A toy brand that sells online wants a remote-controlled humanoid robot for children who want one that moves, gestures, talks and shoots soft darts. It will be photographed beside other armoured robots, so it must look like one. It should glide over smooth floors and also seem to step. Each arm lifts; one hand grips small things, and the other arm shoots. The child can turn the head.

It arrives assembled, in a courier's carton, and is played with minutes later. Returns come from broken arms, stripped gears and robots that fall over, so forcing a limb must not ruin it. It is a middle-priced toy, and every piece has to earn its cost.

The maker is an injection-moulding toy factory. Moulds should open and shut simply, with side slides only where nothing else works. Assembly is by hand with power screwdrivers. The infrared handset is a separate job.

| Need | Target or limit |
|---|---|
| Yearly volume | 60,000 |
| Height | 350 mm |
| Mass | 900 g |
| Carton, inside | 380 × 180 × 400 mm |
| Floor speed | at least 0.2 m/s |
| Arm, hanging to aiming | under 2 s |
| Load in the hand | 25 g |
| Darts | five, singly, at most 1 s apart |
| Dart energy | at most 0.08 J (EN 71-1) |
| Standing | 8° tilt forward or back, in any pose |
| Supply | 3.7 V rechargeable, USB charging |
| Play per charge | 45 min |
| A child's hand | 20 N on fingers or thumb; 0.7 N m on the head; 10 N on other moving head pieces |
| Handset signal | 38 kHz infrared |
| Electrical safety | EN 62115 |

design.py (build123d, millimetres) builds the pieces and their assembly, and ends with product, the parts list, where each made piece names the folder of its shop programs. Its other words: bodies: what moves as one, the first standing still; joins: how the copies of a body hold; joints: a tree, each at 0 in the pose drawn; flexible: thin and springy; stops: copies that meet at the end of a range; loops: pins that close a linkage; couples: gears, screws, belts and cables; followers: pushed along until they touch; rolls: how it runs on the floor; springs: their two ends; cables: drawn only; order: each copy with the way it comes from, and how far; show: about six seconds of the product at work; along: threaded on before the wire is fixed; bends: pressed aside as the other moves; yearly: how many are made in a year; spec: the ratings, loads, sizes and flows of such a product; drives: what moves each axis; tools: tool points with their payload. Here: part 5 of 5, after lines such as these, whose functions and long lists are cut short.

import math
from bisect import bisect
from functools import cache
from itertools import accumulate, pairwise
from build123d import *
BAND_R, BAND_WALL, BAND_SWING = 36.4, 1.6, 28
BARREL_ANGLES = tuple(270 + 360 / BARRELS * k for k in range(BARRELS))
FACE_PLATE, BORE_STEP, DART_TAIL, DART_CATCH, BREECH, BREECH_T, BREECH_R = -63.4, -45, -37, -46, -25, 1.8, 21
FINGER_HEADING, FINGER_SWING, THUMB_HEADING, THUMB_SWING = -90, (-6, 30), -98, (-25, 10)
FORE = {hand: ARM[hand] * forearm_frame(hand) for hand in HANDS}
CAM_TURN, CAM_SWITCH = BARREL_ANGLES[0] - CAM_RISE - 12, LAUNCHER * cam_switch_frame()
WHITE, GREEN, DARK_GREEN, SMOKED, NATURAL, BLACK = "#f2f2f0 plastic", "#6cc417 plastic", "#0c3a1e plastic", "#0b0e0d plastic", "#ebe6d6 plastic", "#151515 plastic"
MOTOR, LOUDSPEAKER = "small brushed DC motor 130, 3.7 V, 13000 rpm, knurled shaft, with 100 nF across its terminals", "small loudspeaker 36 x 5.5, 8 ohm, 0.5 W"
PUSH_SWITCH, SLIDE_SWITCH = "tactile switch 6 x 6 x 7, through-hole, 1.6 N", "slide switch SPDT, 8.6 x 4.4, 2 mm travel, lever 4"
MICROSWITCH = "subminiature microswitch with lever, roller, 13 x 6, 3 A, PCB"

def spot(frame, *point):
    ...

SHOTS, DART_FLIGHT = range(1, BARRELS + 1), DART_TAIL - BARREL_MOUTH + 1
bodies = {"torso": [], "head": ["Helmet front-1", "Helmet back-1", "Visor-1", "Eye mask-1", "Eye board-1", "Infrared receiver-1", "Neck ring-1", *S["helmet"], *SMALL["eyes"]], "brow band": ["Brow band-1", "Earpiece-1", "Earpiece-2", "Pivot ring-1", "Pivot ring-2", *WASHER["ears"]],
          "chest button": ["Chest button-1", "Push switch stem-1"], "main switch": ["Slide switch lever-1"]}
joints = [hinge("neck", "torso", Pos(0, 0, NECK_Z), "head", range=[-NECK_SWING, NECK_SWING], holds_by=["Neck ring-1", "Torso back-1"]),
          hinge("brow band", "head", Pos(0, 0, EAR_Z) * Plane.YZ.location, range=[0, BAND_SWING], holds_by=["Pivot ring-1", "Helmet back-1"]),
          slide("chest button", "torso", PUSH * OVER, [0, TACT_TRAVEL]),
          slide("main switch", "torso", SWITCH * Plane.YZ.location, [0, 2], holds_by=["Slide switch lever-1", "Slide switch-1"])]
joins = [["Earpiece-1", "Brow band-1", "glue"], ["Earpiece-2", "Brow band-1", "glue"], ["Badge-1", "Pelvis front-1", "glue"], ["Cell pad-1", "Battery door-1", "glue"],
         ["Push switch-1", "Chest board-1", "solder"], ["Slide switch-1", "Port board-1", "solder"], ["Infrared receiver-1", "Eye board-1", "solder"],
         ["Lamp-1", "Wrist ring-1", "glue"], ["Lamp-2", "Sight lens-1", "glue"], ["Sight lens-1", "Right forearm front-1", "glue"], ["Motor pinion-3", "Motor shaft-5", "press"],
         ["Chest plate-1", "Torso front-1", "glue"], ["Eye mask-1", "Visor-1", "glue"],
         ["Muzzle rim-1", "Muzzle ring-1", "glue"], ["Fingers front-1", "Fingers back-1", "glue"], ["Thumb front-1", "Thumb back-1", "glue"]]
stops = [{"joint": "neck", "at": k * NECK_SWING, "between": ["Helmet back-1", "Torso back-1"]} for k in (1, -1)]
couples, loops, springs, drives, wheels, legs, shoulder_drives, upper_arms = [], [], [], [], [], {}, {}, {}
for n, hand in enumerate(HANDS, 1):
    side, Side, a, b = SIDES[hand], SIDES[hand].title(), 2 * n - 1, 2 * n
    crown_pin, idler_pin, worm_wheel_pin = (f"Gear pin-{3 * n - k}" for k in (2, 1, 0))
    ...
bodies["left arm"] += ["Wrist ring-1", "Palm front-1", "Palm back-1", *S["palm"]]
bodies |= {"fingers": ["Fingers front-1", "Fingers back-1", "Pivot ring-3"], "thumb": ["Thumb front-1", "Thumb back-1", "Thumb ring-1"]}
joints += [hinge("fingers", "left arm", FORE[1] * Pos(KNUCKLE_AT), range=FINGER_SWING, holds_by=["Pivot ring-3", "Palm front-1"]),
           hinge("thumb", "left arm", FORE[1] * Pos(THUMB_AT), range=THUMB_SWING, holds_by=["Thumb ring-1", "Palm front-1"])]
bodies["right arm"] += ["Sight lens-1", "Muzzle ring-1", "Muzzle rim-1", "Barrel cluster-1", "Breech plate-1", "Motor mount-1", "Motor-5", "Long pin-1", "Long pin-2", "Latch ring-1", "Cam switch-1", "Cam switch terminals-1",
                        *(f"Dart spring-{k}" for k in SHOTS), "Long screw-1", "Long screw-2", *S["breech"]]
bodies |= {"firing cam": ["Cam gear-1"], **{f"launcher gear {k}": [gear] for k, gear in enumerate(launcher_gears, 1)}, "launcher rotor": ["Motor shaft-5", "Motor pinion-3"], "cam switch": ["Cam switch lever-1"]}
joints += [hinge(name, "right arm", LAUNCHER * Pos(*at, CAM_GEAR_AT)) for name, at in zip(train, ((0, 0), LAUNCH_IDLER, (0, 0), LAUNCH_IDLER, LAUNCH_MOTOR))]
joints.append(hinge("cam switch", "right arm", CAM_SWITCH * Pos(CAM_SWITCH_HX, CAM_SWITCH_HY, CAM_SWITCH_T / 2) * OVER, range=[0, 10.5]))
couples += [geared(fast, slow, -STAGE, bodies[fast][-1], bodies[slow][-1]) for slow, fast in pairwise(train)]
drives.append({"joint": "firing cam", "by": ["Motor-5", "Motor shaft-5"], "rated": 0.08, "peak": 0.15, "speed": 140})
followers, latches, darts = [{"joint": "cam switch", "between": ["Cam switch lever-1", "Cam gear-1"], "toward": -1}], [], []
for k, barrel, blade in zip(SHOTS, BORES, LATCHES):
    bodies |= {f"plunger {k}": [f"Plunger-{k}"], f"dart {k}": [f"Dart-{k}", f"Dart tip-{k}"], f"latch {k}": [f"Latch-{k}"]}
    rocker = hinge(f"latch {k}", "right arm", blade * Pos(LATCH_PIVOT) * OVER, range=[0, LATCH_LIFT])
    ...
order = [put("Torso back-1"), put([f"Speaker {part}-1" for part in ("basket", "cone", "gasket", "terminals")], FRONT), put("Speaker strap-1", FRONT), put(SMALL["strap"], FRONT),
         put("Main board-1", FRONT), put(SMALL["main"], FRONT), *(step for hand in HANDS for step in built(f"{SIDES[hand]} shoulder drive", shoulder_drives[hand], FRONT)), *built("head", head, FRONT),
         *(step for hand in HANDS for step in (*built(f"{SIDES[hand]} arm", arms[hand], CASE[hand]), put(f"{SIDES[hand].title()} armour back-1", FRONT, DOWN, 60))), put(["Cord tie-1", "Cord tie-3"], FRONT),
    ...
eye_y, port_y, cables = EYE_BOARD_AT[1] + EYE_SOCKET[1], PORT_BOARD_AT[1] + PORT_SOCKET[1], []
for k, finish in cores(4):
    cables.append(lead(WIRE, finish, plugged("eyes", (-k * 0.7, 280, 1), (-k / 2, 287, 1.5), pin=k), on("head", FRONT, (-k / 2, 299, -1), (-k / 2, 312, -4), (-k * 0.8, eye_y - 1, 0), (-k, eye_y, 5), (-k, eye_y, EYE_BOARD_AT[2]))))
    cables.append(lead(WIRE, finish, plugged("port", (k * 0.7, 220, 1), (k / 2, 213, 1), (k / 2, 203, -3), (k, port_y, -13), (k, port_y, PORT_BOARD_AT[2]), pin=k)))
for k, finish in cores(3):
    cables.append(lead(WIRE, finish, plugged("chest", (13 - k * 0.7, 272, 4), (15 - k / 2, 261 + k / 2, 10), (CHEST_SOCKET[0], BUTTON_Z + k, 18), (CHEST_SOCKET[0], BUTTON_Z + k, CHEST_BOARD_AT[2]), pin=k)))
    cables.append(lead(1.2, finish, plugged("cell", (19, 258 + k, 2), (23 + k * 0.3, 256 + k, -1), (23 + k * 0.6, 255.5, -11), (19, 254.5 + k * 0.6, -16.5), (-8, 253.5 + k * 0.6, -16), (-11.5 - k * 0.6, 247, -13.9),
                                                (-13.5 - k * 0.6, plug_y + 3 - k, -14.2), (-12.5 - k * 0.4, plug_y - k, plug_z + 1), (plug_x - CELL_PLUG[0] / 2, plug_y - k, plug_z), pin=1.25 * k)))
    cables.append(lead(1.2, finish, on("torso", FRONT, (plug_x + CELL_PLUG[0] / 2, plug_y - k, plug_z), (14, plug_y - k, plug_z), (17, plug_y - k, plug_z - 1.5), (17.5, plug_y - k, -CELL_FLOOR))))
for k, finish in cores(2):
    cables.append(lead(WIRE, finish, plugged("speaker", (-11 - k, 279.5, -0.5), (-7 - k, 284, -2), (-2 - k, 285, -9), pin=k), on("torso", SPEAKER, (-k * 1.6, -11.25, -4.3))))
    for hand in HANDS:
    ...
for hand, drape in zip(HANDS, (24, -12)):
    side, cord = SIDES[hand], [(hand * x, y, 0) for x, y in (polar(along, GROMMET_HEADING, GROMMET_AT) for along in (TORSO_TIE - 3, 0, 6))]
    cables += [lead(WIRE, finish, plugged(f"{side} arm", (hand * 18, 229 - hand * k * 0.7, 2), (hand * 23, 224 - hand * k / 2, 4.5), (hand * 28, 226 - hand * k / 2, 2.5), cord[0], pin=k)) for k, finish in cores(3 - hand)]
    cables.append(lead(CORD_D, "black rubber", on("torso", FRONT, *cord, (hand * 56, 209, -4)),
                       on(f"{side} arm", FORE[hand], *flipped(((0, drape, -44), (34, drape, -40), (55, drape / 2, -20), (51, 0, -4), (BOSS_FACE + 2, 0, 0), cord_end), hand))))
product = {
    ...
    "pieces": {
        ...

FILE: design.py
        "Cam switch terminals": {"bought": MICROSWITCH, "material": "brass", "finish": "brass", "grams": 0.066},
        "Speaker basket": {"bought": LOUDSPEAKER, "material": "zinc steel", "finish": "zinc steel", "grams": 8.5}, "Speaker gasket": {"bought": LOUDSPEAKER, "material": "grey board", "finish": "grey", "grams": 0.15},
        "Speaker cone": {"bought": LOUDSPEAKER, "material": "paper or polyester film", "finish": "black", "grams": 0.26, "flexible": True},
        "Speaker terminals": {"bought": LOUDSPEAKER, "material": "epoxy board with solder pads", "finish": "green", "grams": 0.057},
        "Push switch": {"bought": PUSH_SWITCH, "material": "PA6", "finish": BLACK, "grams": 0.25}, "Push switch stem": {"bought": PUSH_SWITCH, "material": "POM", "finish": BLACK, "grams": 0.058},
        "Slide switch": {"bought": SLIDE_SWITCH, "material": "steel", "finish": "zinc steel", "grams": 0.37}, "Slide switch lever": {"bought": SLIDE_SWITCH, "material": "POM", "finish": BLACK, "grams": 0.04}},
    "bodies": bodies, "joins": joins, "joints": joints, "stops": stops, "loops": loops, "couples": couples, "followers": followers, "bends": [["Latch ring-1", f"Latch-{k}"] for k in SHOTS], "springs": springs, "drives": drives,
    "rolls": {"along": [0, -1, 0], "wheels": wheels, "driven_by": "left axle"},  # both axles drive, and it steers by their difference
    "tools": [{"on": "Palm front-1", "at": spot(FORE[1], -3, -80, 0), "payload_kg": 0.025}],
    "cables": cables, "order": order,
    "show": [{"light": True, "seconds": 0.4}, {"move": {"left hip": 10, "right hip": -10, "left axle": 120}, "seconds": 0.7}, {"move": {"left hip": -10, "right hip": 10, "left axle": 280}, "seconds": 0.9},
             {"move": {"left hip": 0, "right hip": 0, "left axle": 500, "left shoulder": -40, "right shoulder": 80, "neck": 20}, "seconds": 1.3},
             {"move": {"left shoulder": 25, "neck": -15, "fingers": FINGER_SWING[1], "thumb": THUMB_SWING[0], "brow band": BAND_SWING}, "seconds": 1.3},
             *(step for k in (1, 2, 3) for step in ({"move": {"firing cam": BARREL_ANGLES[k - 1] - CAM_TURN}, "seconds": 0.5, "steady": True},
                                                    {"move": {f"dart {k}": DART_FLIGHT, f"plunger {k}": DART_TAIL - BORE_STEP}, "seconds": 0.1}))],
    "spec": {"size": [None, None, 350], "grams": 900, "volts": 3.7, "run_hours": 0.75,
             "loads": [{"joint": "fingers", "newtons": 20}, {"joint": "thumb", "newtons": 20}, {"joint": "neck", "newton_metres": 0.7}, {"joint": "brow band", "newtons": 10}]}}  # a child's hand
